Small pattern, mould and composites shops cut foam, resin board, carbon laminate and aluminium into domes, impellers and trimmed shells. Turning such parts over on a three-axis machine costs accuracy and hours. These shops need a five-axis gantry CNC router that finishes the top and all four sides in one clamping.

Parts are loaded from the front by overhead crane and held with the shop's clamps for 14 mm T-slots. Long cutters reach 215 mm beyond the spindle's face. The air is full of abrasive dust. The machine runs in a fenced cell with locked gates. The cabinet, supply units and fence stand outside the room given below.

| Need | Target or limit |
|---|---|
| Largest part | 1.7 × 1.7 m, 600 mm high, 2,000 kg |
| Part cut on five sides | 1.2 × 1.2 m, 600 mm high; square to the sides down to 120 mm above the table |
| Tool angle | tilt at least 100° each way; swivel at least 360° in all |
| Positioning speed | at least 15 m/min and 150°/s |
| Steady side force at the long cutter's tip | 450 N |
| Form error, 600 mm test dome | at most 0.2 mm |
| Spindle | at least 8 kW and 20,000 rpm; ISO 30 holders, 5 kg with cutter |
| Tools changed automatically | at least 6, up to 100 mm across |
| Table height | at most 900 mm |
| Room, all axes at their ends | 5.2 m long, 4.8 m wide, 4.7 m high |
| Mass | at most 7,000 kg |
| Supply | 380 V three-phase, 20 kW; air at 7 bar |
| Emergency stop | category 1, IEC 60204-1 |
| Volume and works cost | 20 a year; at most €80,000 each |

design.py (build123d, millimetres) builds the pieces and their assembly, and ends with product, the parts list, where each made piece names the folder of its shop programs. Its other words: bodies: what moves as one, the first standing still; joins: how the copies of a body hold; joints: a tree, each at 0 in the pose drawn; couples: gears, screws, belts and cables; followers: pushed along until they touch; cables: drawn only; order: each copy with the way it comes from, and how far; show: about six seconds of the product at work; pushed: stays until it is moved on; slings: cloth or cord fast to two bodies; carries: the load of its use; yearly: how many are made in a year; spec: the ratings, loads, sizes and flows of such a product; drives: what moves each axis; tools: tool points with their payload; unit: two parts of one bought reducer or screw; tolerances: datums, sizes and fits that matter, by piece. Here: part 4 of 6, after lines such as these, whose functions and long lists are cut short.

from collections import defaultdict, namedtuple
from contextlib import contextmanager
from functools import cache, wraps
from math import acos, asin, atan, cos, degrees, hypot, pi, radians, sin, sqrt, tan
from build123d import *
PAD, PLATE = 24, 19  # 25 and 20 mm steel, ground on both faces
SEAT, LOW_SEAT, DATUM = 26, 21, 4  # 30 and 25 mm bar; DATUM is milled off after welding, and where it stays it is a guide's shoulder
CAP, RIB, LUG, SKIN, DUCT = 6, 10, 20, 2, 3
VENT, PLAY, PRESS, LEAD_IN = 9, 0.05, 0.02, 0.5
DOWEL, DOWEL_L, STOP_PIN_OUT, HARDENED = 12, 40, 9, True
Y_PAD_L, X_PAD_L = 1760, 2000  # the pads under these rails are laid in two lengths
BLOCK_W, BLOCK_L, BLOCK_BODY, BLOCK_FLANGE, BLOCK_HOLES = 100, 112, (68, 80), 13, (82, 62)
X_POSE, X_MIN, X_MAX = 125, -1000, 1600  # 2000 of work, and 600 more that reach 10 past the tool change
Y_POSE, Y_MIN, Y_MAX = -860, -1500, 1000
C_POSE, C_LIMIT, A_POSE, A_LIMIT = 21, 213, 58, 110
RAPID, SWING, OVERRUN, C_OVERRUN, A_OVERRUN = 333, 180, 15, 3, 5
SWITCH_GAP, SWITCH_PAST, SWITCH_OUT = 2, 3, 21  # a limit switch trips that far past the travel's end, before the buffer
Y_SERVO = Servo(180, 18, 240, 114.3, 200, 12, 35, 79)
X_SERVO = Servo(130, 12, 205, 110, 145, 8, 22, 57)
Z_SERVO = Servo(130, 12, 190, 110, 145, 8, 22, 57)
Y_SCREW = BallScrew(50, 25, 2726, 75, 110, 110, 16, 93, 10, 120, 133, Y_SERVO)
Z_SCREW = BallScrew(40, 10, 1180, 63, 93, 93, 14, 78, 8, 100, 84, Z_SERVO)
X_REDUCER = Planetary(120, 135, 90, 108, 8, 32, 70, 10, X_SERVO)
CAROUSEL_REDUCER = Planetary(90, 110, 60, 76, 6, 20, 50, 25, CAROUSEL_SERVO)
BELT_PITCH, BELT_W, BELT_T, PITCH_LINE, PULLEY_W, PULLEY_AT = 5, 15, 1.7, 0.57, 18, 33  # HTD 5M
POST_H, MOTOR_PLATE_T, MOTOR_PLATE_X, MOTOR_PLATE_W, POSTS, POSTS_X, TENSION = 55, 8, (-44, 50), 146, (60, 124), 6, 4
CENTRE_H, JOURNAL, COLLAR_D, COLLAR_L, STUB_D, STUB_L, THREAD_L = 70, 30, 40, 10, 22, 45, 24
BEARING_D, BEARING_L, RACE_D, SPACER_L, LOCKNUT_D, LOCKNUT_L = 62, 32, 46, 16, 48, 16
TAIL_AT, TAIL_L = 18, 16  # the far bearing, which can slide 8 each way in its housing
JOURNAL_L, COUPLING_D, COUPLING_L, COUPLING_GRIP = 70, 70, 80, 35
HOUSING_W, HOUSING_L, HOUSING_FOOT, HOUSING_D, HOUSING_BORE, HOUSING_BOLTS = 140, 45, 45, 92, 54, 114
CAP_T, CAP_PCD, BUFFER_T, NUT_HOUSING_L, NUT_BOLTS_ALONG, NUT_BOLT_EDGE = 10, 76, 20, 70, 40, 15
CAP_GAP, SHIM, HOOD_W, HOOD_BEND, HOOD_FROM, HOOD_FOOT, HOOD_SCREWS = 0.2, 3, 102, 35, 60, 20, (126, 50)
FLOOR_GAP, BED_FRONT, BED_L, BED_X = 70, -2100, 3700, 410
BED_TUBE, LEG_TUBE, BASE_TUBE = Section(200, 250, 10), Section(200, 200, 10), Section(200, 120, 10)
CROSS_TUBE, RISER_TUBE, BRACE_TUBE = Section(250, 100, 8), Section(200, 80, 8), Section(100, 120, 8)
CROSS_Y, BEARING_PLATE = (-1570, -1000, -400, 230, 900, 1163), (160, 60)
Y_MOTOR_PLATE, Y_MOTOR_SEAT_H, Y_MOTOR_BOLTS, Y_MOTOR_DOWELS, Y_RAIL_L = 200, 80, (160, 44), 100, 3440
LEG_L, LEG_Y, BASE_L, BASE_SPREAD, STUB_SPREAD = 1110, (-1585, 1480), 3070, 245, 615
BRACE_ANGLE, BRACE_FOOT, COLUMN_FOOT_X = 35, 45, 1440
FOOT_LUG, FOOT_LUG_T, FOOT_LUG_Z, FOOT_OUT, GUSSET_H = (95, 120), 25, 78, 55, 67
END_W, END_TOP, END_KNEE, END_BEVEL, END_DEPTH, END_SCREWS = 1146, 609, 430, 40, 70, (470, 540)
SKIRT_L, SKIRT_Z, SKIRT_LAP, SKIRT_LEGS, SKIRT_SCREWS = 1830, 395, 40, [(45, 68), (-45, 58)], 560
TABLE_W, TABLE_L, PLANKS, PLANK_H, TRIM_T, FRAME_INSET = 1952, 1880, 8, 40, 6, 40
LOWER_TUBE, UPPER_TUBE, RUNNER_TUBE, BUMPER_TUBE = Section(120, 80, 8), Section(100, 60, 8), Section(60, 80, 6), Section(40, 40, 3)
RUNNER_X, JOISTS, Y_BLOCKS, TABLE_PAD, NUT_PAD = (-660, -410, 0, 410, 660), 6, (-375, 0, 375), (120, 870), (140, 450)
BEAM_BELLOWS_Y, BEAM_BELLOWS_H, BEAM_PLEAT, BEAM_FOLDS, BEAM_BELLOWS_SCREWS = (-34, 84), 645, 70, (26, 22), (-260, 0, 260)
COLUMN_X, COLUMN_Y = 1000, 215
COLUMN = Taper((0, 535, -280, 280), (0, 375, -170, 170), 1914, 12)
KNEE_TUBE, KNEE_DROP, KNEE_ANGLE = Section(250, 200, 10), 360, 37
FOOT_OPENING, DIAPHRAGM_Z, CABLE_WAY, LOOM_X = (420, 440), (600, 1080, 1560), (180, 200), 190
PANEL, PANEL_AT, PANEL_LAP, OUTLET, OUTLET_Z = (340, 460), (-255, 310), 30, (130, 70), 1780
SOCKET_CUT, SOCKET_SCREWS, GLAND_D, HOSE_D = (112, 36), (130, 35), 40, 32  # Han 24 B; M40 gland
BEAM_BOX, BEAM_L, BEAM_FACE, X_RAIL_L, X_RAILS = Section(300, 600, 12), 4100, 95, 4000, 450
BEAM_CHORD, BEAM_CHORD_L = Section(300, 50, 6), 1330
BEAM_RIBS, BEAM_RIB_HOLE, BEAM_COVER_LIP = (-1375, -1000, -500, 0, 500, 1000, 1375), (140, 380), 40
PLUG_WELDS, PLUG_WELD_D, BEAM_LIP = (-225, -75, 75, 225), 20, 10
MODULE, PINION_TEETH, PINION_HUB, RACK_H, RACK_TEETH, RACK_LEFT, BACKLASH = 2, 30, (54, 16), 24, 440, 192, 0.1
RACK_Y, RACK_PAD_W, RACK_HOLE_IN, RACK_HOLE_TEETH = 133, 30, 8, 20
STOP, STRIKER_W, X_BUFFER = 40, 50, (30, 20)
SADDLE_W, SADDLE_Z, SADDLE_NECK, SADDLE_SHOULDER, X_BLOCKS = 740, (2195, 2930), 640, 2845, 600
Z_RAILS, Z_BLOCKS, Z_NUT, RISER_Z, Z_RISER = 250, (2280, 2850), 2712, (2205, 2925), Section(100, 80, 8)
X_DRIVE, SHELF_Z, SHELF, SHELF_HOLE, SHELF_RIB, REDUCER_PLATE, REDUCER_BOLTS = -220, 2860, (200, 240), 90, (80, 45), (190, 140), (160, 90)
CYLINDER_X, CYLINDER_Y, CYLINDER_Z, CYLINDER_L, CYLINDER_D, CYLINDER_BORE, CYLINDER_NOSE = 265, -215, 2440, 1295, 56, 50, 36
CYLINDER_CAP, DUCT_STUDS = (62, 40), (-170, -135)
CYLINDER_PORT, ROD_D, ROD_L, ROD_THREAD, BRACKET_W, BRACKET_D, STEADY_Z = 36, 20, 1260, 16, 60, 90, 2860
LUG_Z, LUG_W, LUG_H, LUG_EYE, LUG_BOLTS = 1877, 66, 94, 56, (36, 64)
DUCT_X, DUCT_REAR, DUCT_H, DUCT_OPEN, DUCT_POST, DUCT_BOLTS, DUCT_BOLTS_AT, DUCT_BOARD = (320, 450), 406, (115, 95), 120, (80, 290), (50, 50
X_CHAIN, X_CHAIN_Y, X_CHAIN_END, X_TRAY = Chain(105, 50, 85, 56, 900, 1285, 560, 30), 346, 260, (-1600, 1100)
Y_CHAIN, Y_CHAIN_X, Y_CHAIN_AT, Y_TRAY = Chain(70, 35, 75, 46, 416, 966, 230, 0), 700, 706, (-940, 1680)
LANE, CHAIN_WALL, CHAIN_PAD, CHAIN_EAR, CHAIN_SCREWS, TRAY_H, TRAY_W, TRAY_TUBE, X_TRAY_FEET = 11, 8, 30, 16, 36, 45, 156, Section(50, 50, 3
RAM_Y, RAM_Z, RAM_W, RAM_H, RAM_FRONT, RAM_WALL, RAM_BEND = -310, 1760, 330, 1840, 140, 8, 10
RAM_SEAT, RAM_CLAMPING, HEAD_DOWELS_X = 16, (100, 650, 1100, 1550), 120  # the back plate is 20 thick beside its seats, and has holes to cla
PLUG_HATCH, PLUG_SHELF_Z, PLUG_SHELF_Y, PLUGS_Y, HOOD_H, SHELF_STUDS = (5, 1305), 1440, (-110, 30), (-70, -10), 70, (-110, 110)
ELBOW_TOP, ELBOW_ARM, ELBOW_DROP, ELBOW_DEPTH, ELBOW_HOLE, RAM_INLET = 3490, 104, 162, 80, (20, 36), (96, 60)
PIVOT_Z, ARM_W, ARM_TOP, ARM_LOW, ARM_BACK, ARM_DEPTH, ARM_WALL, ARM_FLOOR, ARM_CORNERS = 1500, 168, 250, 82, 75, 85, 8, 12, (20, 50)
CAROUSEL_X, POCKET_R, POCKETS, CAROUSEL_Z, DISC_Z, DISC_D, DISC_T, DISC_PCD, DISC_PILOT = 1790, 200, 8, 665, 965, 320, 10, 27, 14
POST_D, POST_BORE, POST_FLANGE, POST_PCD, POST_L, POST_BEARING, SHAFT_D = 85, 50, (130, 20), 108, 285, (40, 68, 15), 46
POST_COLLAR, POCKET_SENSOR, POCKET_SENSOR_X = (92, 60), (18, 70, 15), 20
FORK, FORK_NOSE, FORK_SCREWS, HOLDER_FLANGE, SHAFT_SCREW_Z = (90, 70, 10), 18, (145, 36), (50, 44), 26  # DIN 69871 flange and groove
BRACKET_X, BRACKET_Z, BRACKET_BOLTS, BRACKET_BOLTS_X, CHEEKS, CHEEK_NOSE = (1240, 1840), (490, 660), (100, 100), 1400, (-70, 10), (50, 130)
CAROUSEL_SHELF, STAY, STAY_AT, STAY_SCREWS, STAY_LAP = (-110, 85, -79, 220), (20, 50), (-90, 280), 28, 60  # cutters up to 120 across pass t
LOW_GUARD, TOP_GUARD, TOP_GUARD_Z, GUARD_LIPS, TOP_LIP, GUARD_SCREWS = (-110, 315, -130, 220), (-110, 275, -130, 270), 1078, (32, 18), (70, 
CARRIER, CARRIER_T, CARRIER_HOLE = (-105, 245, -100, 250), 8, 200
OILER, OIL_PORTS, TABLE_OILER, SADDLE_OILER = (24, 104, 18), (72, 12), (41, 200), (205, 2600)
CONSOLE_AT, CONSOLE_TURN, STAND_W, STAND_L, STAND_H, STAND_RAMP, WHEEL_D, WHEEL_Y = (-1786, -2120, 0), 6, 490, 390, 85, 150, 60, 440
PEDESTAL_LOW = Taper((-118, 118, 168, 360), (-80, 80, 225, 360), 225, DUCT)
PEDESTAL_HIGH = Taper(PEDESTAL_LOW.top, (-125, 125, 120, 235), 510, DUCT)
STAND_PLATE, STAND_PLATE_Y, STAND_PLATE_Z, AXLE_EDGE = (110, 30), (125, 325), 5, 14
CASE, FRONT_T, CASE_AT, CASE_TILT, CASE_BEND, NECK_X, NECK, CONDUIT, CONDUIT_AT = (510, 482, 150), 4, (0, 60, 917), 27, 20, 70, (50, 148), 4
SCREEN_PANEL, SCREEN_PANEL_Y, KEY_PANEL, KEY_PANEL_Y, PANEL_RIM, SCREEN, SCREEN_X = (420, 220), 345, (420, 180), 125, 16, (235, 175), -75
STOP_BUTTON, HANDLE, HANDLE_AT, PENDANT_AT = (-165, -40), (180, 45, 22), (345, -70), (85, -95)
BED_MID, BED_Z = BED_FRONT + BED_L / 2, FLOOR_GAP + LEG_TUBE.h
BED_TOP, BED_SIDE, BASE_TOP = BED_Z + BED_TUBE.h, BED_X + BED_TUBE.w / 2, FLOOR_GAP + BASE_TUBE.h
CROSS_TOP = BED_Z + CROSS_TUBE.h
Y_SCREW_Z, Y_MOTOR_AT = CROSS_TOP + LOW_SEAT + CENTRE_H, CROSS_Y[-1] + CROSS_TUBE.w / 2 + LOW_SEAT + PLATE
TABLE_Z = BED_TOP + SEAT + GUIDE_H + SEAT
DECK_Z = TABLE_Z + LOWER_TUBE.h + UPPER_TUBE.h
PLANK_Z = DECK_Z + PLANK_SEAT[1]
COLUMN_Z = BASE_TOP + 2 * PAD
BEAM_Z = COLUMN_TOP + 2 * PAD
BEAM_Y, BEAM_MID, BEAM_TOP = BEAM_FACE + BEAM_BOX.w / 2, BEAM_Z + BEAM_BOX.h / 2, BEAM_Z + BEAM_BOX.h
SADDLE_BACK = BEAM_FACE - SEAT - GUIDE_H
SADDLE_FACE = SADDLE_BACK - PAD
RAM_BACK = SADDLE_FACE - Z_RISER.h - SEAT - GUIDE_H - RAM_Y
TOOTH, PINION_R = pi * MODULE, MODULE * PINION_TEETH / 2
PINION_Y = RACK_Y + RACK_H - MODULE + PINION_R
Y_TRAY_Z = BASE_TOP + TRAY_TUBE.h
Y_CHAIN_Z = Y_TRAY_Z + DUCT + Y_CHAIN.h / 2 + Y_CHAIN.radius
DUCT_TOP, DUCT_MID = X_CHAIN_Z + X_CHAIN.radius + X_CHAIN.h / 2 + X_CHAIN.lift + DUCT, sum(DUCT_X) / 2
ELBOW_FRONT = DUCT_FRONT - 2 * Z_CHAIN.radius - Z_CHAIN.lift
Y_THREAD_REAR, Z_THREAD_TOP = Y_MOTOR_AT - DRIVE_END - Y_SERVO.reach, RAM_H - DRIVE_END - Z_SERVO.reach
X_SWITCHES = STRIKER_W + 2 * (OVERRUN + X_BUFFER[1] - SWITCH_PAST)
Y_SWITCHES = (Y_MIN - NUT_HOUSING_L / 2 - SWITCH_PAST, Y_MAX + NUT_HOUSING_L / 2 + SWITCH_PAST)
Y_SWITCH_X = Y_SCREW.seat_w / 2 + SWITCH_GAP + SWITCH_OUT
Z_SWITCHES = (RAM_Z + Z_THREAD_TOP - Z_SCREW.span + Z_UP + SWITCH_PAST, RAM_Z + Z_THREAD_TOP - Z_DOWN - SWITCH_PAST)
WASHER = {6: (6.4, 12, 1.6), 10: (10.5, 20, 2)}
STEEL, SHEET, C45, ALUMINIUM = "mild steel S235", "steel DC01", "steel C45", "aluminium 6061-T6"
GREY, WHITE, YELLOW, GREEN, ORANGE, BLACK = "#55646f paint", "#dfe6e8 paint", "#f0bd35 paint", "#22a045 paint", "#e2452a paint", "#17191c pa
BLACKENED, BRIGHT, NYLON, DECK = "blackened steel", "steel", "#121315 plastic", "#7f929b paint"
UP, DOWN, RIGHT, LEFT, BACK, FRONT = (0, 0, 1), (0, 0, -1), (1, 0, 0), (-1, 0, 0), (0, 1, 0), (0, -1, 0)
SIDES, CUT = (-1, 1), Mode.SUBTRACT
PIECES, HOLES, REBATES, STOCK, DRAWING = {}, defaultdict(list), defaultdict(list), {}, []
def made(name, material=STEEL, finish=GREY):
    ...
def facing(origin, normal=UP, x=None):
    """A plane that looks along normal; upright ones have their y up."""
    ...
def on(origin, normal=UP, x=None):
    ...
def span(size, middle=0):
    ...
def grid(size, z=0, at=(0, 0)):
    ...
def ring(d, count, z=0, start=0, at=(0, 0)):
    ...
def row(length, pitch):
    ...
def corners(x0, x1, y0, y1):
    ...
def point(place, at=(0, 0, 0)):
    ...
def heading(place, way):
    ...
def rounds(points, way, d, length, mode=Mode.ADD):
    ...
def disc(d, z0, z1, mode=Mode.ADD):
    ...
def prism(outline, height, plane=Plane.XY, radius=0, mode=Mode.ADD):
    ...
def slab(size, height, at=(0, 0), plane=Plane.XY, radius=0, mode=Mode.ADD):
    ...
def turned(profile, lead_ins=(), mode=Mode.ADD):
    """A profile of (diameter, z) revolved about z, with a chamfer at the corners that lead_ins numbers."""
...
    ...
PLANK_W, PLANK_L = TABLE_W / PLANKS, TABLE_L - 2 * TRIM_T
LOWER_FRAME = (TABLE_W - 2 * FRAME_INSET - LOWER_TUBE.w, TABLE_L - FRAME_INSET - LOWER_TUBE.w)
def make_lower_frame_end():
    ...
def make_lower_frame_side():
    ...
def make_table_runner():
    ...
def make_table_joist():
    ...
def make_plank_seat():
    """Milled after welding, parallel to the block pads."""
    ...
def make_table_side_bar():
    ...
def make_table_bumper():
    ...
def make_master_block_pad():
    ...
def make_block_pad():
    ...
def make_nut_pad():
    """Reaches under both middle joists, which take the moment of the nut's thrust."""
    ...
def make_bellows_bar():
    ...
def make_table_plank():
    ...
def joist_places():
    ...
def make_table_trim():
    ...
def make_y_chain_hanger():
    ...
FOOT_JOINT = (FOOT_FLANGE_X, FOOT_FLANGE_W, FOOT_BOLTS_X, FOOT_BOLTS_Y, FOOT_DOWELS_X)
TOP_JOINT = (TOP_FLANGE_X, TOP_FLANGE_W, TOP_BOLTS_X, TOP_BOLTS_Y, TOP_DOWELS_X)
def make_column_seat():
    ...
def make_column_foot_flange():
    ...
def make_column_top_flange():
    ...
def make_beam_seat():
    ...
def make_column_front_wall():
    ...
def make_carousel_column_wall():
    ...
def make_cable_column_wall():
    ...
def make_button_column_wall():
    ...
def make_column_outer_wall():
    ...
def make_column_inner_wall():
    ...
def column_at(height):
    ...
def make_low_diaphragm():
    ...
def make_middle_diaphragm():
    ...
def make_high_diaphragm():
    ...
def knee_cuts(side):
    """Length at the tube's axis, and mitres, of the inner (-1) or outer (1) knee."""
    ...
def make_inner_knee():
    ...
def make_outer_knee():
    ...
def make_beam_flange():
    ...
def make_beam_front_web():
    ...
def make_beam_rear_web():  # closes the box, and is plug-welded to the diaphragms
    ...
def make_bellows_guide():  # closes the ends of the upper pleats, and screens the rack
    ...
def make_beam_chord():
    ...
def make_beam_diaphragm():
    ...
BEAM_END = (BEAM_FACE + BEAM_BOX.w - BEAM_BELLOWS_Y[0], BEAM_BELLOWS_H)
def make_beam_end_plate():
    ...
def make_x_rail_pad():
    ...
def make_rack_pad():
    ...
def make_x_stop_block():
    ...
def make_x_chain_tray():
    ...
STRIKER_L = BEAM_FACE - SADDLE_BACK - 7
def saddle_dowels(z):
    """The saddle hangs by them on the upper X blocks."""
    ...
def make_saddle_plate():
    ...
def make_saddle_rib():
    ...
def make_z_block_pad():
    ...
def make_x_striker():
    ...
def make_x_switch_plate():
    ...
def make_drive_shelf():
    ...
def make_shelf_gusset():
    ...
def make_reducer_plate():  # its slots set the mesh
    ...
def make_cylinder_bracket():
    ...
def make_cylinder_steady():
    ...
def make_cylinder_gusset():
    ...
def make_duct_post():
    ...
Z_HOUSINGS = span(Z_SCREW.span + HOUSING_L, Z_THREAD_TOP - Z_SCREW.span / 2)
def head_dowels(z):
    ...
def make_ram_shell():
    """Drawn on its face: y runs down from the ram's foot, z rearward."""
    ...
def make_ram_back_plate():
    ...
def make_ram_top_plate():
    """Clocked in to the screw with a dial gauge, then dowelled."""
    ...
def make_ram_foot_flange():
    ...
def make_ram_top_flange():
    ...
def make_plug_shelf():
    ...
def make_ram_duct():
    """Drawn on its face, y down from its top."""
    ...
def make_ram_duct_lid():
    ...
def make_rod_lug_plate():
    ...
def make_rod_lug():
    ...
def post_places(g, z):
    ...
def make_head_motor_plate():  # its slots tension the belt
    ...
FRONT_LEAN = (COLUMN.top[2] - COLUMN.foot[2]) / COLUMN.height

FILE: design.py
@made("Carousel shelf", finish=BLACK)
def make_carousel_shelf():
    with BuildPart() as p:
        prism(corners(*CAROUSEL_SHELF), PLATE, radius=6)
        reducer_seat(CAROUSEL_REDUCER, PLATE, UP)
        tap(ring(POST_PCD, 4, PLATE), UP, 8, PLATE)
        tap(grid(GUARD_SCREWS, PLATE), UP, 5, 10, blind=True)
        break_outline(p.part)
    return p.part


@made("Guard stay", finish=BLACK)
def make_guard_stay():
    """Its notch sits on the upper edge of the back plate."""
    (y0, y1), top = span(STAY[1], STAY_AT[1]), TOP_GUARD_Z - CARRIER_T
    edge = point(Pos(0, COLUMN_Y - RAM_Y, COLUMN_Z) * taper_wall(COLUMN, 0)[1], (0, BRACKET_Z[1] - COLUMN_Z, COLUMN.wall))
    notch = [(y0, edge.Z + (edge.Y - y0) * FRONT_LEAN), (edge.Y, edge.Z), (edge.Y - STAY_LAP * FRONT_LEAN, edge.Z - STAY_LAP)]
    with BuildPart() as p:
        prism([*notch, (y1, edge.Z - STAY_LAP), (y1, top), (y0, top)], STAY[0])
        tap([(y, top, STAY[0] / 2) for y in span(STAY_SCREWS, STAY_AT[1])], BACK, 8, 16, blind=True)
        break_outline(p.part)
    return p.part


@made("Carousel post", ALUMINIUM, "#f1dca4 paint")
def make_carousel_post():
    (flange_d, flange_t), (_, seat, width), pilot, collar = POST_FLANGE, POST_BEARING, CAROUSEL_REDUCER.pilot - PLAY, POST_COLLAR[0]
    with BuildPart() as p:
        turned([(POST_BORE, -5), (pilot, -5), (pilot, 0), (flange_d, 0), (flange_d, flange_t), (collar, flange_t), POST_COLLAR, (POST_D, POST_COLLAR[1]), (POST_D, POST_L),
                (seat - PRESS, POST_L), (seat - PRESS, POST_L - width - 1), (POST_BORE, POST_L - width - 1)], [0, 1, 3, 4, 6, 8, 9])
        out = Vector(BACK).rotate(Axis.Z, 45)
        drill([out * collar / 2 + (0, 0, SHAFT_SCREW_Z)], tuple(out), 8, (collar - POST_BORE) / 2 + 1)  # key to the shaft's set screw
        clear(ring(POST_PCD, 4, flange_t), UP, 8, flange_t)
    return p.part


@made("Carousel shaft", C45, BLACKENED)
def make_carousel_shaft():  # stands on the end of the reducer's shaft
    g, (journal, _, width), top = CAROUSEL_REDUCER, POST_BEARING, DISC_Z - CAROUSEL_Z
    socket = g.reach - PLATE
    with BuildPart() as p:
        turned([(0, socket), (g.shaft, socket), (g.shaft, 2), (SHAFT_D, 2), (SHAFT_D, POST_L - width), (journal + PRESS, POST_L - width), (journal + PRESS, top),
                (DISC_PILOT - PLAY, top), (DISC_PILOT - PLAY, top + DISC_T - 2), (0, top + DISC_T - 2)], [2, 3, 6, 8])
        tap([(-SHAFT_D / 2, 0, SHAFT_SCREW_Z)], LEFT, 6, (SHAFT_D - g.shaft) / 2 + 1)
        tap(ring(DISC_PCD, 4, top), UP, 6, 12, blind=True)
    return p.part


@made("Carousel disc", ALUMINIUM, "aluminium")
def make_carousel_disc():
    with BuildPart() as p:
        disc(DISC_D, 0, DISC_T)
        drill([(0, 0, DISC_T)], UP, DISC_PILOT, DISC_T, "ream")
        clear(ring(DISC_PCD, 4, DISC_T), UP, 6, DISC_T)
        tap([point(turn, (FORK_SCREWS[0], y, DISC_T)) for turn in pockets() for y in span(FORK_SCREWS[1])], UP, 6, DISC_T)
        break_outline(p.part)
    return p.part


def pockets():
    return [Rot(0, 0, 360 * k / POCKETS) for k in range(POCKETS)]


@made("Lower carousel guard", finish=YELLOW)
def make_lower_carousel_guard():
    """Drawn upside down, y toward the front."""
    (x0, x1, front, rear), (deep, shallow) = LOW_GUARD, GUARD_LIPS
    with BuildPart() as p:
        prism(corners(x0, x1, -rear, -front), DUCT)
        wall((x1 - DUCT, -front), (x0, -front), DUCT, deep)
        wall((x1, -rear), (x1, -front - DUCT), DUCT, deep)
        prism([(-rear, shallow), (-front, deep), (-rear, deep)], DUCT, facing((x1 + DUCT, 0, 0), RIGHT), mode=CUT)
        disc(POST_FLANGE[0] + 4, 0, DUCT, CUT)
        clear(grid(GUARD_SCREWS), DOWN, 5, DUCT)
        break_rim(p.part, DUCT)
    return p.part


@made("Guard carrier", finish=YELLOW)
def make_guard_carrier():  # takes a leaning hand from the upper guard to the stay
    rear = STAY_AT[1] + STAY[1] / 2 + DUCT
    with BuildPart() as p:
        prism([*corners(*CARRIER)[:3], (STAY_AT[0] + STAY[0], rear), (CARRIER[0], rear)], CARRIER_T, radius=RIB)
        rounds([(sum(CARRIER[:2]) / 2, sum(CARRIER[2:]) / 2, 0)], UP, CARRIER_HOLE, CARRIER_T, CUT)
        clear(ring(STAY_SCREWS, 2, CARRIER_T, 90, STAY_AT), UP, 8, CARRIER_T)
        break_outline(p.part)
    return p.part


@made("Upper carousel guard", SHEET, YELLOW)
def make_upper_carousel_guard():
    (x0, x1, front, rear), (lip_x, lip_h) = TOP_GUARD, TOP_LIP
    with BuildPart() as p:
        prism([(x0, -STAY_AT[1] - STAY[1] / 2 - RIB), (x1 - RIB, -rear), (x1, -rear), (x1, -front - RIB), (lip_x, -front - RIB), (lip_x, -front), (x0, -front)], DUCT)
        wall((lip_x, -front), (x0, -front), DUCT, lip_h)
        wall((x1, -rear), (x1, -front - RIB), DUCT, GUARD_LIPS[1])
        clear(ring(STAY_SCREWS, 2, 0, 90, (STAY_AT[0], -STAY_AT[1])), DOWN, 8, DUCT)
        tap([(POCKET_SENSOR_X, 0, 0)], DOWN, POCKET_SENSOR[0], DUCT, pitch=1)
        break_rim(p.part, DUCT)
    return p.part


# ---------------------------------------------------------------- console

RAMP = degrees(atan((STAND_H - 2 * CAP) / STAND_RAMP))
WAIST_Z = STAND_H + PEDESTAL_LOW.height
NECK_Z = WAIST_Z + PEDESTAL_HIGH.height + 2 * DUCT
CASE_PLACE = Pos(CASE_AT) * Rot(90 - CASE_TILT, 0, 0)


@made("Stand deck", SHEET)
def make_stand_deck():
    """Drawn upside down, y toward the front."""
    (x0, x1), rear = span(STAND_W), 2 * DUCT - STAND_L
    with BuildPart() as p:
        prism(corners(x0, x1, rear, -STAND_RAMP), DUCT)
        flange((x1, -STAND_RAMP), (x0, -STAND_RAMP), DUCT, [(RAMP, STAND_RAMP / cos(radians(RAMP)))])
        wall((x0 + RIB + 1, rear), (x1 - RIB - 1, rear), DUCT, STAND_H - WHEEL_D / 2)
        slab((STAND_RAMP, STAND_RAMP), DUCT, (0, -sum(PEDESTAL_LOW.foot[2:]) / 2), radius=20, mode=CUT)  # hand hole
        break_rim(p.part, DUCT, RIB)
    return p.part


@made("Stand cheek")
def make_stand_cheek():
    top, rear, knee = STAND_H - DUCT, STAND_L - 2 * DUCT, STAND_RAMP - DUCT * tan(radians(RAMP / 2))
    ramp = lambda y: (y, top - (knee - y) * tan(radians(RAMP)))
    tail = [(WHEEL_Y + AXLE_EDGE, z) for z in span(2 * AXLE_EDGE, WHEEL_D / 2)]  # it stands on the soles, and rolls only when tilted back
    with BuildPart() as p:
        prism([(CAP, 0), (WHEEL_Y - WHEEL_D, 0), *tail, (rear, top), (knee + DUCT, top), ramp(knee - DUCT), ramp(CAP)], RIB)
        tap([(WHEEL_Y, WHEEL_D / 2, RIB)], UP, 8, RIB)
        break_outline(p.part)
    return p.part


@made("Stand plate")
def make_stand_plate():  # ties the cheeks and keeps the console's weight low
    with BuildPart() as p:
        slab((STAND_W - 2 * RIB, STAND_PLATE[0]), STAND_PLATE[1])
    return p.part


def pedestal_face(box, side):
    """A front or rear wall, whose edges are the pedestal's corners."""
    with BuildPart() as p:
        add(plain_wall(box, side))
        break_outline(p.part, [UP])
    return p.part


@made("Pedestal foot front", SHEET, GREEN)
def make_pedestal_foot_front():
    return pedestal_face(PEDESTAL_LOW, 0)


@made("Pedestal foot side", SHEET)
def make_pedestal_foot_side():
    return plain_wall(PEDESTAL_LOW, 1)


@made("Pedestal foot rear", SHEET)
def make_pedestal_foot_rear():
    with BuildPart() as p:
        add(plain_wall(PEDESTAL_LOW, 2))
        drill([(0, GLAND_D, DUCT)], UP, GLAND_D + 0.5, DUCT)
        break_outline(p.part, [UP])
    return p.part


@made("Pedestal front", SHEET)
def make_pedestal_front():
    return pedestal_face(PEDESTAL_HIGH, 0)


@made("Pedestal side", SHEET, GREEN)
def make_pedestal_side():
    return plain_wall(PEDESTAL_HIGH, 1)


@made("Pedestal rear", SHEET)
def make_pedestal_rear():
    return pedestal_face(PEDESTAL_HIGH, 2)


def pedestal_plate(outline):
    x0, x1, y0, y1 = outline
    with BuildPart() as p:
        prism(corners(x0 - DUCT, x1 + DUCT, y0 - DUCT, y1 + DUCT), DUCT, radius=DUCT)
        slab((2 * CONDUIT, 2 * CONDUIT), DUCT, (0, (y0 + y1) / 2), radius=20, mode=CUT)
        break_outline(p.part)
    return p.part


@made("Pedestal waist", SHEET)
def make_pedestal_waist():
    return pedestal_plate(PEDESTAL_HIGH.foot)


@made("Pedestal top", SHEET)
def make_pedestal_top():
    return pedestal_plate(PEDESTAL_HIGH.top)


@made("Console neck")
def make_console_neck():
    front, rear = (point(CASE_PLACE, (0, 0, -depth)) for depth in NECK)
    with BuildPart() as p:
        prism([(PEDESTAL_HIGH.top[2] + CAP, NECK_Z), (PEDESTAL_HIGH.top[3] - LUG, NECK_Z), (rear.Y, rear.Z), (front.Y, front.Z)], CAP)
    return p.part


def case_half():
    x, (y0, y1) = CASE[0] / 2 - CASE_BEND - SKIN, span(CASE[2])
    prism(corners(-x, x, y0, y1), SKIN)
    for a, b in (((x, y0), (x, y1)), ((-x, y1), (-x, y0))):
        flange(a, b, SKIN, [(90, CASE[1] / 2 - CASE_BEND - SKIN, CASE_BEND)])


@made("Case bottom", SHEET)
def make_case_bottom():
    with BuildPart() as p:
        case_half()
        drill([(0, CONDUIT_AT - FRONT_T - CASE[2] / 2, SKIN)], UP, CONDUIT, SKIN)
    return p.part


@made("Case top", SHEET)
def make_case_top():
    with BuildPart() as p:
        case_half()
        for s in SIDES:
            clear([(s * (CASE[0] / 2 - SKIN), HANDLE_AT[1] + FRONT_T + CASE[2] / 2, CASE[1] - y) for y in span(HANDLE[0], HANDLE_AT[0])], (-s, 0, 0), 6, SKIN)
    return p.part


@made("Case front")
def make_case_front():
    with BuildPart() as p:
        slab(CASE, FRONT_T, (0, CASE[1] / 2), radius=CASE_BEND + SKIN)
        for size, y in ((SCREEN_PANEL, SCREEN_PANEL_Y), (KEY_PANEL, KEY_PANEL_Y)):
            slab((size[0] - 2 * PANEL_RIM, size[1] - 2 * PANEL_RIM), FRONT_T, (0, y), radius=4, mode=CUT)
            tap(panel_screws(size, FRONT_T, y), UP, 4, FRONT_T)
        break_outline(p.part, [UP])
    return p.part


@made("Case back", SHEET)
def make_case_back():
    with BuildPart() as p:
        slab(CASE, SKIN, (0, CASE[1] / 2), radius=CASE_BEND + SKIN)
        with BuildSketch():
            with Locations((0, KEY_PANEL_Y), (0, SCREEN_PANEL_Y)):
                with GridLocations(0, 14, 1, 4):
                    SlotOverall(160, 5)
        extrude(amount=SKIN, mode=CUT)
        break_edges(p.part, p.faces().group_by(Axis.Z)[0])
    return p.part


# ---------------------------------------------------------------- putting it together

AT, MAKE, BODIES, JOINS, STEPS, LINK = defaultdict(list), {}, defaultdict(list, frame=[]), [], [[]], ["frame"]


@contextmanager
def link(name):
    """What is fitted within moves with that body."""
    LINK.append(name)
    yield
    LINK.pop()


@contextmanager
def aside(name, way=UP, travel=600):
    """What is fitted within is built on the bench, and then comes in as one."""
    STEPS.append([])
    yield
    steps = STEPS.pop()
    STEPS[-1].append({"group": name, "steps": steps})
    put([f"@{name}"], way, travel)


def put(names, way, travel):
    STEPS[-1].append({"put": names, "from": [round(v, 6) for v in way], "travel": travel})


def copies(make, places, body=None):
    names = []
    for place in [places] if isinstance(places, Location) else places:
        AT[make.name].append(place)
        names.append(f"{make.name}-{len(AT[make.name])}")
    MAKE[make.name] = make
    BODIES[body or LINK[-1]] += names
    return names


def place_of(copy):
    name, _, number = copy.rpartition("-")
    return AT[name][int(number) - 1]


def join(how, names, *partners):
    """Joins two lists of copies pair by pair; the shorter list's copies each take an equal share of the longer."""
    for others in partners:
        count = max(len(names), len(others))
        JOINS.extend([names[k * len(names) // count], others[k * len(others) // count], how] for k in range(count))


def fit(make, places, way=UP, travel=300, body=None, singly=False, **joins):
    """Puts copies in their places. They come from way, in their own axes."""
    names, batches = copies(make, places, body), defaultdict(list)
    for name in names:
        batches[singly and name, tuple(round(v, 6) + 0.0 for v in heading(place_of(name), way))].append(name)
    for (_, direction), batch in batches.items():
        put(batch, direction, travel)
    for how, partners in joins.items():
        join(how, names, *partners)
    return names


def fit_unit(parts, way=UP, travel=300):
    """Puts in the parts of one bought unit together: (make, place, body) each."""
    names = [copies(*part) for part in parts]
    put([n[0] for n in names], heading(parts[0][1], way), travel)
    return names


def screw_holes(names, m, kind="clear"):
    """The holes of that size in the copies: where a head seats, and the grip below it."""
    for copy in names:
        name = copy.rpartition("-")[0]
        MAKE[name]()
        yield from ((place_of(copy) * on(Vector(h.at) - Vector(h.out) * h.sink, h.out), h.depth - h.sink) for h in HOLES[name] if (h.kind, h.size) == (kind, m))


def bolt(names, m, length, screw=cap_screw, travel=0, **more):
    return fit(screw(m, length), [seat for seat, _ in screw_holes(names, m)], UP, travel or length + 2, **more)


def bolt_slots(names, m, length):
    seats = [seat for seat, _ in screw_holes(names, m, "slot")]
    fit(washer(m), seats, UP, length)
    fit(cap_screw(m, length), [seat * Pos(0, 0, WASHER[m][2]) for seat in seats], UP, length + 2)


def nuts_behind(names, m, rise):
    """Nuts on the screws that stand through a sheet; they are brought up from below."""
    nuts = copies(hex_nut(m), [seat * Pos(0, 0, -grip) * FLIP for seat, grip in screw_holes(names, m)])
    STEPS[-1].append({"put": nuts, "path": [[round(v) for v in heading(place_of(nuts[0]), (0, 0, 2 * m))], [0, 0, -rise]]})


def button(names, m=5, length=10, **more):
    return bolt(names, m, length, screw=button_screw, **more)


def set_screw(place, radius, z, out=LEFT):
    fit(make_set_screw, place * on(Vector(out) * (radius + 8) + Vector(0, 0, z), out), travel=30)


def drive_dowels(names, feet, way=UP, size=(DOWEL, DOWEL_L)):
    """Dowels that stand on those points of the copies, along their z."""
    fit(dowel(*size), [place_of(n) * Pos(at) for n in names for at in feet], way, size[1] + 5, singly=True, press=[names])


def dowel_joint(names, joint, z, way):
    drive_dowels(names, [(x, s * joint[3], z - DOWEL_L / 2) for x, s in zip(joint[4], SIDES)], way)


FLIP, ROLL, ABOUT = Rot(180, 0, 0), Rot(0, 180, 0), Rot(0, 0, 180)
RIGHT_COLUMN, LEFT_COLUMN = Pos(COLUMN_X, COLUMN_Y, COLUMN_Z), Pos(-COLUMN_X, COLUMN_Y, COLUMN_Z) * ABOUT
REAR_WALL = RIGHT_COLUMN * taper_wall(COLUMN, 2)[1]
PANEL_FACE = REAR_WALL * Pos(*PANEL_AT, COLUMN.wall + CAP)
TABLE, SADDLE, RAM = Pos(0, Y_POSE), Pos(X_POSE, 0), Pos(X_POSE, RAM_Y, RAM_Z)
Y_DRIVE, Z_DRIVE = on((0, Y_THREAD_REAR, Y_SCREW_Z), FRONT), RAM * on((0, RAM_BACK + CENTRE_H, Z_THREAD_TOP), DOWN, LEFT)
Y_MOTOR, Z_MOTOR = on((0, Y_MOTOR_AT, Y_SCREW_Z), FRONT), RAM * on((0, RAM_BACK + CENTRE_H, RAM_H), DOWN, LEFT)
PLUG_SHELF = RAM * Pos(0, 0, PLUG_SHELF_Z)
X_GEARBOX = SADDLE * Pos(X_DRIVE, PINION_Y, SHELF_Z + 2 * PLATE)
HEAD = Pos(X_POSE, RAM_Y, PIVOT_Z) * Rot(0, 0, C_POSE)
ARM, TILT = HEAD * on((0, -ARM_BACK, 0), FRONT, UP), HEAD * Rot(0, A_POSE, 0)
C_DRIVE, A_DRIVE = RAM * Pos(0, 0, PLATE), ARM * Pos(0, 0, ARM_FLOOR)
CAROUSEL = Pos(CAROUSEL_X, RAM_Y, CAROUSEL_Z)
CAROUSEL_GEARBOX = CAROUSEL * Pos(0, 0, -PLATE) * FLIP
CONSOLE = Pos(CONSOLE_AT) * Rot(0, 0, CONSOLE_TURN)


def build_base():
    """Bed, legs and cross base: one MIG weldment on twelve levelling feet."""
    # Base, beam, table frame, saddle and ram are stress-relieved at 600 C and straightened; all but the saddle then go out to a gantry mill for their seats.
    base_z, base_y, stub_y = FLOOR_GAP + BASE_TUBE.h / 2, span(2 * BASE_SPREAD, COLUMN_Y), span(2 * STUB_SPREAD, COLUMN_Y)
    ends = lambda ys, length, z: [on((s * length / 2, y, z), (s, 0, 0)) for y in ys for s in SIDES]
    with aside("base"):
        base = fit(make_base_tube, [Pos(0, y, base_z) for y in base_y])
        stubs = fit(make_stub_tube, [Pos(0, y, base_z) for y in stub_y])
        legs = fit(make_leg_tube, [Pos(0, y, BED_Z - LEG_TUBE.h / 2) for y in LEG_Y])
        fit(make_base_cap, ends(base_y, BASE_L, base_z), weld=[base])
        stub_caps = fit(make_base_cap, ends(stub_y, LEG_L, base_z), weld=[stubs])
        leg_caps = fit(make_leg_cap, ends(LEG_Y, LEG_L, BED_Z - LEG_TUBE.h / 2), weld=[legs])
        brace = Pos(LEG_L / 2 + CAP, -STUB_SPREAD) * Rot(0, 0, BRACE_ANGLE)
        quarters = [Pos(0, COLUMN_Y, base_z) * turn * brace for turn in (ROLL, Location(), ABOUT, FLIP)]
        braces = fit(make_base_brace, [q * Pos(brace_length() / 2, 0) for q in quarters], weld=[stub_caps, base])
        risers = fit(make_riser_tube, [Pos(0, y, BASE_TOP + RISER_TUBE.h / 2) for y in (*base_y, *stub_y)], weld=[base + stubs])
        fit(make_column_seat, [c * Pos(0, 0, -2 * PAD) for c in (LEFT_COLUMN, RIGHT_COLUMN)], weld=[base[:1], base[1:]])
        bed = [n for make, s in ((make_left_bed_tube, -1), (make_right_bed_tube, 1))
               for n in fit(make, Pos(s * BED_X, BED_MID, BED_Z + BED_TUBE.h / 2), weld=[[n] for n in legs + risers])]
        cross = fit(make_cross_tube, [Pos(0, y, BED_Z + CROSS_TUBE.h / 2) for y in CROSS_Y], weld=[bed[:1], bed[1:]])
        fit(make_bed_end_plate, [on((0, y, 0), (0, s, 0)) for y, s in zip(span(BED_L, BED_MID), SIDES)], weld=[bed[:1], bed[1:]])
        fit(make_y_rail_pad, [Pos(s * BED_X, y, BED_TOP) for s in SIDES for y in span(Y_PAD_L, BED_MID + Y_RAIL_L / 2 - Y_PAD_L)], singly=True, weld=[bed])
        fit(make_bearing_plate, Pos(0, Y_THREAD_REAR - Y_SCREW.span - HOUSING_L / 2, CROSS_TOP), weld=[cross[:1]])
        fit(make_thrust_plate, Pos(0, CROSS_Y[-1], CROSS_TOP), weld=[cross[-1:]])
        fit(make_y_motor_seat, Y_MOTOR * Pos(*Y_MOTOR_FOOT, PLATE), BACK, weld=[cross[-1:]])
        fit(make_y_switch_plate, [on((Y_SWITCH_X, y, CROSS_TOP), RIGHT) for y in Y_SWITCHES], BACK, weld=[[cross[0], cross[-1]]])
        tray_feet = fit(make_tray_foot, [Pos(Y_CHAIN_X, y, BASE_TOP + TRAY_TUBE.h / 2) for y in base_y], weld=[base])
        fit(make_y_chain_tray, on((Y_CHAIN_X, 0, Y_TRAY_Z), UP, BACK), weld=[tray_feet])
        roots = [((s * (LEG_L / 2 + CAP), y), (s, 0, 0)) for y in LEG_Y for s in SIDES]
        roots += [(tuple(point(q, (BRACE_FOOT, -BRACE_TUBE.w / 2, 0)))[:2], heading(q, FRONT)) for q in quarters]
        roots += [((s * COLUMN_FOOT_X, y + e * BASE_TUBE.w / 2), (0, e, 0)) for y, e in zip(base_y, SIDES) for s in SIDES]
        spots, carriers = [on((*at, FOOT_LUG_Z), UP, out) for at, out in roots], leg_caps + braces + [n for n in base for _ in SIDES]
        lugs = fit(make_foot_lug, spots, RIGHT, 100, weld=[carriers])
        fit(make_foot_gusset, [spot * on((0, y + RIB / 2, FOOT_LUG_T), FRONT) for spot in spots for y in span(FOOT_LUG[1] - 2 * RIB)], RIGHT, 100, weld=[lugs, carriers])
        fit(make_levelling_foot, [spot * Pos(FOOT_OUT, 0, -FOOT_LUG_Z) for spot in spots], DOWN, 80)
        fit(hex_nut(24), [spot * Pos(FOOT_OUT, 0, FOOT_LUG_T) for spot in spots], UP, 45, singly=True)


def build_ball_screw(name, b, drive, nut_at, makes, slide):
    """A ball screw with its nut housing, buffers and coupling: fixed at the motor's end, and free to grow at the other."""
    make_screw, make_nut, make_nut_housing, make_coupling = makes
    turning, nut_place = f"{name} screw", drive * Pos(0, 0, nut_at - NUT_HOUSING_L / 2)
    ends, housings = [drive * ROLL, drive * Pos(0, 0, b.span)], []
    coupling = drive * Pos(0, 0, COUPLING_GRIP - COLLAR_L - JOURNAL_L - STUB_L - COUPLING_L)
    stacks = [(make_thrust_bearing_outer_ring, make_thrust_bearing_inner_ring, make_bearing_spacer, COLLAR_L, BEARING_L),
              (make_tail_bearing_outer_ring, make_tail_bearing_inner_ring, make_tail_spacer, TAIL_AT, TAIL_L)]
    with aside(f"{name} ball screw", heading(drive, BACK)):
        _, nut = fit_unit([(make_screw, drive, turning), (make_nut, nut_place, slide)])
        fit(make_nut_housing, nut_place, UP, b.span, slide)
        bolt(nut, b.screw, 30, body=slide)
        for end, (make_outer, make_inner, make_spacer, shoulder, width) in zip(ends, stacks):
            buffer = fit(make_ring_buffer, end * Pos(0, 0, -BUFFER_T))
            housings += fit(make_bearing_housing, end, glue=[buffer])
            seat = end * Pos(0, 0, shoulder)
            fit_unit([(make_outer, seat, None), (make_inner, seat, turning)])
            bolt(fit(make_bearing_cap, end * Pos(0, 0, HOUSING_L + CAP_GAP)), 6, 20)
            fit(make_spacer, seat * Pos(0, 0, width), body=turning)
            fit(make_locknut, end * Pos(0, 0, COLLAR_L + BEARING_L + SPACER_L), body=turning)
        with link(turning):
            fit(make_coupling, coupling, DOWN)
            set_screw(coupling, STUB_D / 2, COUPLING_L - COUPLING_GRIP / 2, BACK)
    bolt(housings, 12, 60)
    return coupling


def fit_servo(makes, s, place, rotor, plugs, length):
    """A servo on its flange, its plugs turned by that angle."""
    housing, _ = fit_unit([(makes[0], place * Rot(0, 0, plugs), None), (makes[1], place, rotor)], DOWN, s.reach + 5)
    bolt(housing, s.screw, length, singly=True)


def couple_motor(name, b, drive, coupling, make_hood):
    with link(f"{name} screw"):
        set_screw(coupling, b.servo.shaft / 2, COUPLING_GRIP / 2, BACK)
    button(fit(make_hood, drive * on((0, HOOD_W / 2, -hood_middle(b)), FRONT), DOWN, 150))


def fit_shim(name, b, make, way, travel):
    fit(make, place_of(f"{name} nut housing-1") * on((0, b.seat_h - SHIM, NUT_HOUSING_L / 2), BACK), way, travel)

def build_y_drive():
    bolt(fit(make_y_rail, [Pos(s * BED_X, BED_MID, BED_TOP + SEAT) for s in SIDES]), 8, 30)
    for seat, y in (("Bearing plate-1", 0), ("Thrust plate-1", Y_THRUST_AT)):
        drive_dowels([seat], [(0, y, LOW_SEAT - DOWEL_L / 2)])
    coupling = build_ball_screw("Y", Y_SCREW, Y_DRIVE, Y_THREAD_REAR - Y_POSE, (make_y_ball_screw, make_y_ball_nut, make_y_nut_housing, make_y_coupling), "table")
    plate = fit(make_y_motor_plate, Y_MOTOR, BACK)
    bolt(plate, 10, 35)
    drive_dowels(plate, ring(Y_MOTOR_DOWELS, 2, -1, at=Y_MOTOR_FOOT), DOWN)
    fit_servo((make_y_servo, make_y_servo_shaft), Y_SERVO, Y_MOTOR, "Y screw", -90, 35)
    couple_motor("Y", Y_SCREW, Y_DRIVE, coupling, make_y_coupling_hood)
    fit(make_limit_switch, [on((Y_SWITCH_X + RIB, y, Y_SCREW_Z), RIGHT) for y in Y_SWITCHES], UP, 40)
    for y in Y_BLOCKS:  # the blocks are lowered behind the rails' ends and slid on
        blocks = copies(make_rail_block, [TABLE * Pos(s * BED_X, y, BED_TOP + SEAT) for s in SIDES], "table")
        STEPS[-1].append({"put": blocks, "path": [[0, BED_MID + Y_RAIL_L / 2 + BLOCK_L / 2 + OVERRUN - Y_POSE - y, 0], [0, 0, 200]]})
    button(fit(make_bed_skirt, [on((s * BED_SIDE, y, SKIRT_Z), (s, 0, 0)) for s in SIDES for y in skirt_middles()], UP, 100))


def build_table():
    z = TABLE_Z + LOWER_TUBE.h / 2
    with link("table"):
        with aside("table frame"):
            ends = fit(make_lower_frame_end, [TABLE * Rot(0, 0, a) * Pos(0, -LOWER_FRAME[1] / 2, z) for a in (0, 180)])
            sides = fit(make_lower_frame_side, [TABLE * Rot(0, 0, a) * Pos(0, -LOWER_FRAME[0] / 2, z) for a in (90, 270)], weld=[ends[:1], ends[1:]])
            runners = fit(make_table_runner, [TABLE * Pos(x, 0, z) for x in RUNNER_X], weld=[ends[:1], ends[1:]])
            pads = [n for make, a, runner in zip((make_master_block_pad, make_block_pad), (180, 0), runners[1::2])
                    for n in fit(make, TABLE * Rot(0, 0, a) * Pos(BED_X, 0, TABLE_Z - SEAT), DOWN, weld=[[runner]])]
            nut_pad = fit(make_nut_pad, TABLE * Pos(0, 0, TABLE_Z - SEAT), DOWN, weld=[runners[2:3]])
            fit(make_bellows_bar, [TABLE * Rot(0, 0, a) * Pos(0, TABLE_PAD[1] / 2, TABLE_Z - SEAT) for a in (0, 180)], DOWN, weld=[pads[:1], pads[1:]])
            joists = fit(make_table_joist, [TABLE * Pos(0, y, DECK_Z - UPPER_TUBE.h / 2) * Rot(0, 0, 180 * k) for k, y in enumerate(joist_places())], weld=[sides[:1], sides[1:]])
            join("weld", joists[1:-1], *[[n] for n in runners[1:4]])
            fit(make_plank_seat, [place_of(n) * Pos(0, 0, UPPER_TUBE.h / 2) for n in joists], weld=[joists])
            fit(make_table_side_bar, [TABLE * on((s * (TABLE_W / 2 - 2 * TRIM_T), 0, DECK_Z - UPPER_TUBE.h / 2), (s, 0, 0)) for s in SIDES], weld=[[n] for n in joists])
            fit(make_table_bumper, [TABLE * Pos(0, y, DECK_Z - UPPER_TUBE.h / 2) for y in span(PLANK_L + BUMPER_TUBE.w)], weld=[[joists[0], joists[-1]]])
            hanger = Pos(Y_CHAIN_X, Y_CHAIN_AT - Y_CHAIN.moving + CHAIN_PAD / 2, Y_CHAIN_Z + Y_CHAIN.radius + Y_CHAIN.h / 2)
            fit(make_y_chain_hanger, hanger, DOWN, weld=[runners[-1:]])
            button(fit(make_oil_distributor, [place_of(n) * Pos(TABLE_OILER) * FLIP for n in pads]), 5, 25)
        bolt(pads, 10, 25)
        fit_shim("Y", Y_SCREW, make_y_nut_shim, RIGHT, 150)
        bolt(nut_pad, 12, 30)
    bellows = fit(make_front_bed_bellows, Pos(0, BED_FRONT, END_TOP)) + fit(make_rear_bed_bellows, Pos(0, BED_FRONT + BED_L, END_TOP) * ABOUT)
    button(["Bed end plate-1", "Bed end plate-2"], 5, 16)
    with link("table"):
        button(bellows)
        bolt(fit(make_table_plank, [TABLE * Pos(x, 0, PLANK_Z) for x in row(TABLE_W, PLANK_W)], singly=True), 8, 25)
        button(fit(make_table_trim, [TABLE * on((0, s * PLANK_L / 2, PLANK_Z), (0, s, 0)) for s in SIDES]), 5, 16)


def build_column(name, place, make_front, make_rear):
    """Diaphragms are welded in before the outer wall closes the box."""
    side = lambda k: place * taper_wall(COLUMN, k)[1]
    with aside(name, heading(place, RIGHT), 900):
        foot = fit(make_column_foot_flange, place * Pos(0, 0, -PAD))
        inner = fit(make_column_inner_wall, side(3), weld=[foot])
        front = fit(make_front, side(0), weld=[foot, inner])
        rear = fit(make_rear, side(2) * Pos(0, 0, COLUMN.wall) * ROLL, DOWN, weld=[foot, inner]) if make_rear is make_column_front_wall else fit(make_rear, side(2), weld=[foot, inner])
        for make, z in zip((make_low_diaphragm, make_middle_diaphragm, make_high_diaphragm), DIAPHRAGM_Z):
            fit(make, place * Pos(0, 0, z), RIGHT, 600, weld=[inner, front, rear])
        outer = fit(make_column_outer_wall, side(1), weld=[foot, front, rear])
        top = fit(make_column_top_flange, place * Pos(0, 0, COLUMN.height), weld=[inner, outer, front, rear])
        for make, s, against in ((make_inner_knee, -1, inner), (make_outer_knee, 1, outer)):
            length, _, mitres = knee_cuts(s)
            tip = on((column_at(COLUMN.height - KNEE_DROP)[s > 0], 0, COLUMN.height - KNEE_DROP), (0, -s, 0)) * Rot(0, 0, 90 - KNEE_ANGLE)
            fit(make, place * tip * Pos(length / 2 + KNEE_TUBE.w / 2 * tan(radians(mitres[0])), KNEE_TUBE.w / 2), FRONT, weld=[against, top])
    bolt(foot, 20, 45)
    dowel_joint(foot, FOOT_JOINT, 0, UP)
    return top


def build_bridge():
    tops = build_column("left column", LEFT_COLUMN, make_button_column_wall, make_column_front_wall)  # it stands turned about
    tops += build_column("right column", RIGHT_COLUMN, make_carousel_column_wall, make_cable_column_wall)
    pads = [on((0, BEAM_FACE, z), FRONT, UP) for z in span(X_RAILS, BEAM_MID)]
    rack = Pos(X_POSE + X_DRIVE + (RACK_TEETH / 2 - RACK_LEFT) * TOOTH, RACK_Y, BEAM_TOP + SEAT)
    stops = [on((x + s * (STRIKER_W / 2 + OVERRUN + X_BUFFER[1]), BEAM_FACE - STOP / 2, BEAM_MID), (-s, 0, 0)) for x, s in zip((X_MIN, X_MAX), SIDES)]
    with aside("beam"):
        t, flange_y = BEAM_BOX.wall, BEAM_Y - BEAM_LIP / 2
        bottom = fit(make_beam_flange, Pos(0, flange_y, BEAM_Z))
        front = fit(make_beam_front_web, on((0, BEAM_FACE + t, BEAM_MID), FRONT), weld=[bottom])
        ribs = fit(make_beam_diaphragm, [on((x - RIB / 2, BEAM_Y, BEAM_MID), RIGHT) for x in BEAM_RIBS], RIGHT, weld=[bottom, front])
        top = fit(make_beam_flange, Pos(0, flange_y, BEAM_TOP - t), weld=[front, ribs])
        rear = fit(make_beam_rear_web, on((0, BEAM_FACE + BEAM_BOX.w - t, BEAM_MID), BACK), weld=[bottom, top, ribs])
        fit(make_beam_end_plate, [end * Pos(0, 0, BEAM_L / 2) for end in beam_ends()], weld=[bottom, front, top, rear])
        fit(make_beam_seat, [c * Pos(0, 0, COLUMN.height + PAD) for c in (LEFT_COLUMN, RIGHT_COLUMN)], DOWN, weld=[bottom])
        fit(make_beam_chord, Pos(0, BEAM_Y, BEAM_Z - BEAM_CHORD.h / 2), DOWN, weld=[bottom])
        fit(make_x_rail_pad, [pad * Pos(0, y) for pad in pads for y in span(X_PAD_L)], singly=True, weld=[front])
        fit(make_rack_pad, [rack * Pos(x, RACK_HOLE_IN, -SEAT) for x in span(RACK_TEETH * TOOTH / 2)], weld=[top])
        fit(make_bellows_guide, on((0, BEAM_FACE - BEAM_LIP, BEAM_TOP), BACK), BACK, weld=[top])
        fit(make_x_stop_block, stops, UP, 100, weld=[front])
        feet = fit(make_tray_foot, [on((x, X_CHAIN_Y, BEAM_TOP + TRAY_TUBE.h / 2), UP, BACK) for x in X_TRAY_FEET], weld=[top])
        fit(make_x_chain_tray, Pos(0, X_CHAIN_Y, BEAM_TOP + TRAY_TUBE.h), weld=[feet])
    bolt(tops, 20, 45, singly=True)
    dowel_joint(tops, TOP_JOINT, PAD, DOWN)
    fit(make_x_buffer, stops, UP, 30)
    bolt(fit(make_rack, rack), 6, 30)
    for pad in pads:  # each rail comes with its blocks on
        with aside(f"X rail {len(AT['X rail']) + 1}", FRONT):
            rail_ = fit(make_x_rail, pad * Pos(0, 0, SEAT))
            bolt(rail_, 8, 30)
            for s in SIDES:
                fit(make_rail_block, SADDLE * pad * Pos(0, s * X_BLOCKS / 2, SEAT), (0, s, 0), X_RAIL_L / 2, "saddle")


def beam_ends():
    middle = on((0, BEAM_BELLOWS_Y[0] + BEAM_END[0] / 2, BEAM_Z + BEAM_END[1] / 2), RIGHT)
    return [middle * FLIP, middle]


def build_ram():
    back = RAM * on((0, RAM_BACK, 0), BACK)
    with link("ram"), aside("ram", UP, 1400):
        foot = fit(make_ram_foot_flange, RAM * Pos(0, 0, PLATE))
        plate = fit(make_ram_back_plate, back * Pos(0, 0, -RAM_SEAT), weld=[foot])
        shell = fit(make_ram_shell, RAM * on((0, -RAM_FRONT, 0), BACK, RIGHT), DOWN, weld=[foot, plate])
        fit(make_plug_shelf, PLUG_SHELF, UP, 450, weld=[shell])
        fit(make_ram_top_flange, RAM * Pos(0, 0, RAM_H - 2 * PLATE), weld=[plate, shell])
        elbow = SADDLE * on((0, ELBOW_FRONT, ELBOW_TOP), BACK, RIGHT)
        duct = fit(make_ram_duct, elbow, RIGHT, weld=[shell])
        fit(make_ram_duct_lid, elbow * Pos(0, 0, ELBOW_DEPTH), RIGHT, weld=[shell, duct])
        for make, y in zip((make_head_connector, make_head_coupler), PLUGS_Y):
            button(fit(make, PLUG_SHELF * Pos(0, y) * FLIP, UP, 20), 4, 12)
        fit(make_earth_stud, [PLUG_SHELF * Pos(x, PLUGS_Y[0]) * face for x, face in zip(SHELF_STUDS, (FLIP, Pos(0, 0, CAP)))], UP, 20)
        bolt(fit(make_z_rail, [back * Pos(x, RAM_H / 2) for x in span(Z_RAILS)]), 8, 30)
        drive_dowels(plate, [(0, y, RAM_SEAT - DOWEL_L / 2) for y in Z_HOUSINGS])
        coupling = build_ball_screw("Z", Z_SCREW, Z_DRIVE, RAM_Z + Z_THREAD_TOP - Z_NUT, (make_z_ball_screw, make_z_ball_nut, make_z_nut_housing, make_z_coupling), "saddle")
        top = fit(make_ram_top_plate, RAM * Pos(0, 0, RAM_H - PLATE))
        bolt(top, 10, 35)
        drive_dowels(top, head_dowels(PLATE - DOWEL_L))
        fit_servo((make_z_servo, make_z_servo_shaft), Z_SERVO, Z_MOTOR, "Z screw", 180, 30)
        couple_motor("Z", Z_SCREW, Z_DRIVE, coupling, make_z_coupling_hood)


def build_saddle():
    """The saddle takes the ram on the bench, and is then hung on the X blocks."""
    face = SADDLE * on((0, SADDLE_FACE, 0), FRONT)
    cylinders = [SADDLE * Pos(s * CYLINDER_X, CYLINDER_Y) for s in SIDES]
    switch_plate = SADDLE * Pos(0, SADDLE_BACK, BEAM_MID + STOP / 2 + SWITCH_OUT + SWITCH_GAP)
    with link("saddle"):
        with aside("saddle", FRONT):
            plate = fit(make_saddle_plate, face * Pos(0, 0, -PAD))
            ribs = fit(make_saddle_rib, [face * Pos(x, sum(RISER_Z) / 2, Z_RISER.h / 2) for x in span(Z_RAILS)], weld=[plate])
            fit(make_z_block_pad, [face * Pos(x, sum(RISER_Z) / 2, Z_RISER.h) * Rot(0, 0, 180 * (x < 0)) for x in span(Z_RAILS)], weld=[ribs])
            brackets = fit(make_cylinder_bracket, [c * Pos(0, 0, CYLINDER_Z - LUG) for c in cylinders], FRONT, weld=[plate])
            fit(make_cylinder_gusset, [SADDLE * on((s * CYLINDER_X + RIB / 2, SADDLE_FACE, CYLINDER_Z), LEFT) for s in SIDES], RIGHT, weld=[plate, brackets])
            fit(make_cylinder_steady, [c * Pos(0, 0, STEADY_Z) for c in cylinders], FRONT, weld=[plate])
            post = fit(make_duct_post, SADDLE * on((DUCT_X[0] - LUG, SADDLE_FACE - DUCT_POST[0] / 2, DUCT_TOP - RIB), RIGHT), weld=[plate])
            striker = fit(make_x_striker, SADDLE * Pos(0, SADDLE_BACK, BEAM_MID), BACK, weld=[plate])
            fit(make_x_switch_plate, switch_plate, BACK, weld=[plate, striker])
            shelf = fit(make_drive_shelf, X_GEARBOX * Pos(0, 0, -2 * PLATE), BACK, weld=[plate])
            fit(make_shelf_gusset, [SADDLE * on((x - RIB / 2, SADDLE_BACK, SHELF_Z + PLATE), RIGHT) for x in span(REDUCER_BOLTS[0], X_DRIVE)], BACK, weld=[plate, shelf])
            drive_dowels(plate, saddle_dowels(PAD - DOWEL_L))
            fit(make_earth_stud, [place_of(post[0]) * Pos(0, y, LUG) for y in DUCT_STUDS], UP, 20)
            button(fit(make_oil_distributor, [face * Pos(s * SADDLE_OILER[0], SADDLE_OILER[1]) for s in SIDES]), 5, 25)
            bolt(fit(make_z_rail_block, [RAM * on((x, RAM_BACK, z - RAM_Z), BACK) for x in span(Z_RAILS) for z in Z_BLOCKS], DOWN), 8, 25)
            build_ram()
            fit_shim("Z", Z_SCREW, make_z_nut_shim, BACK, 100)
            bolt(plate, 12, 45)
            fit(make_long_limit_switch, [SADDLE * on((0, SADDLE_BACK, z), BACK) for z in Z_SWITCHES], UP, 70)
            fit(make_limit_switch, [switch_plate * Pos(x, STRIKER_L - 16, RIB) for x in span(X_SWITCHES)], UP, 40)
        bolt(plate, 10, 35)
        for c, s in zip(cylinders, SIDES):
            fit_unit([(make_balance_cylinder, c * Pos(0, 0, CYLINDER_Z) * Rot(0, 0, 90 * s), None), (make_balance_rod, c * Pos(0, 0, LUG_Z + LUG / 2), "ram")], UP, 1100)
        fit(make_cylinder_nut, [c * Pos(0, 0, CYLINDER_Z - LUG) * FLIP for c in cylinders], UP, 560)
    with link("ram"):
        for s in SIDES:
            with aside(f"rod lug {(s + 3) // 2}", DOWN, 100):
                lug_plate = fit(make_rod_lug_plate, SADDLE * on((s * RAM_W / 2, CYLINDER_Y, LUG_Z), (s, 0, 0)))
                fit(make_rod_lug, SADDLE * on((s * CYLINDER_X, CYLINDER_Y, LUG_Z - LUG / 2), UP, (s, 0, 0)), RIGHT, weld=[lug_plate])
            bolt(lug_plate, 8, 20)
        fit(hex_nut(ROD_THREAD), [c * Pos(0, 0, LUG_Z - LUG / 2) * FLIP for c in cylinders], UP, 30)


def fit_planetary(makes, place, output, rotor):
    fit_unit([(makes[0], place, None), (makes[1], place, output), (makes[2], place, rotor)], UP, 100)


def build_x_drive():
    gearbox = X_GEARBOX * Rot(0, 0, -90)  # a tooth of the pinion points at the rack
    with link("saddle"):
        with aside("X drive", UP, 200):
            plate = fit(make_reducer_plate, X_GEARBOX * Pos(0, 0, -PLATE))
            fit_planetary((make_x_reducer, make_x_reducer_output, make_x_reducer_input), gearbox, "X pinion", "X rotor")
            bolt(plate, X_REDUCER.screw, 25)
            with link("X pinion"):
                fit(make_pinion, gearbox * Pos(0, 0, -X_REDUCER.reach), DOWN)
                set_screw(gearbox, X_REDUCER.shaft / 2, RACK_H + PINION_HUB[1] / 2 - X_REDUCER.reach)
        bolt_slots(plate, 10, 35)
        fit_servo((make_x_servo, make_x_servo_shaft), X_SERVO, gearbox * Pos(0, 0, X_REDUCER.length) * FLIP, "X rotor", 180, 25)


def build_rotary_drive(name, g, drive, gear_makes, belt_makes, servo_makes, output, output_turn, plugs, web=0):
    """Strain wave unit, belt stage and braked servo: the same layout for C and A."""
    motor, z = drive * Pos(belt_centres(g), 0), PULLEY_AT + PULLEY_W / 2
    housing = fit_unit([(gear_makes[0], drive, None), (gear_makes[1], drive * Rot(0, 0, output_turn), output), (gear_makes[2], drive, f"{name} input")], UP, 150)[0]
    bolt(housing, g.screw, 30)
    with link(f"{name} input"):
        fit(belt_makes[0], drive * Pos(0, 0, PULLEY_AT), UP, 100)
        set_screw(drive, g.shaft / 2 - 1, z)
    fit(make_short_motor_post if web else make_motor_post, [drive * Pos(at) for at in post_places(g, web)], UP, 100)
    with aside(f"{name} motor", heading(drive, UP), 150):
        plate = fit(make_head_motor_plate, motor * Pos(0, 0, POST_H))
        fit_servo(servo_makes, g.servo, motor * Pos(0, 0, POST_H + MOTOR_PLATE_T) * FLIP, f"{name} rotor", plugs, 16)
        with link(f"{name} rotor"):
            fit(belt_makes[1], motor * Pos(0, 0, PULLEY_AT), DOWN, 40)
            set_screw(motor, g.servo.shaft / 2, z)
    STEPS[-1].append({"put": copies(belt_makes[2], drive * Pos(0, 0, z - BELT_W / 2)), "in_place": "wound"})  # an endless belt, slipped under the motor's pulley
    bolt_slots(plate, 6, 20)
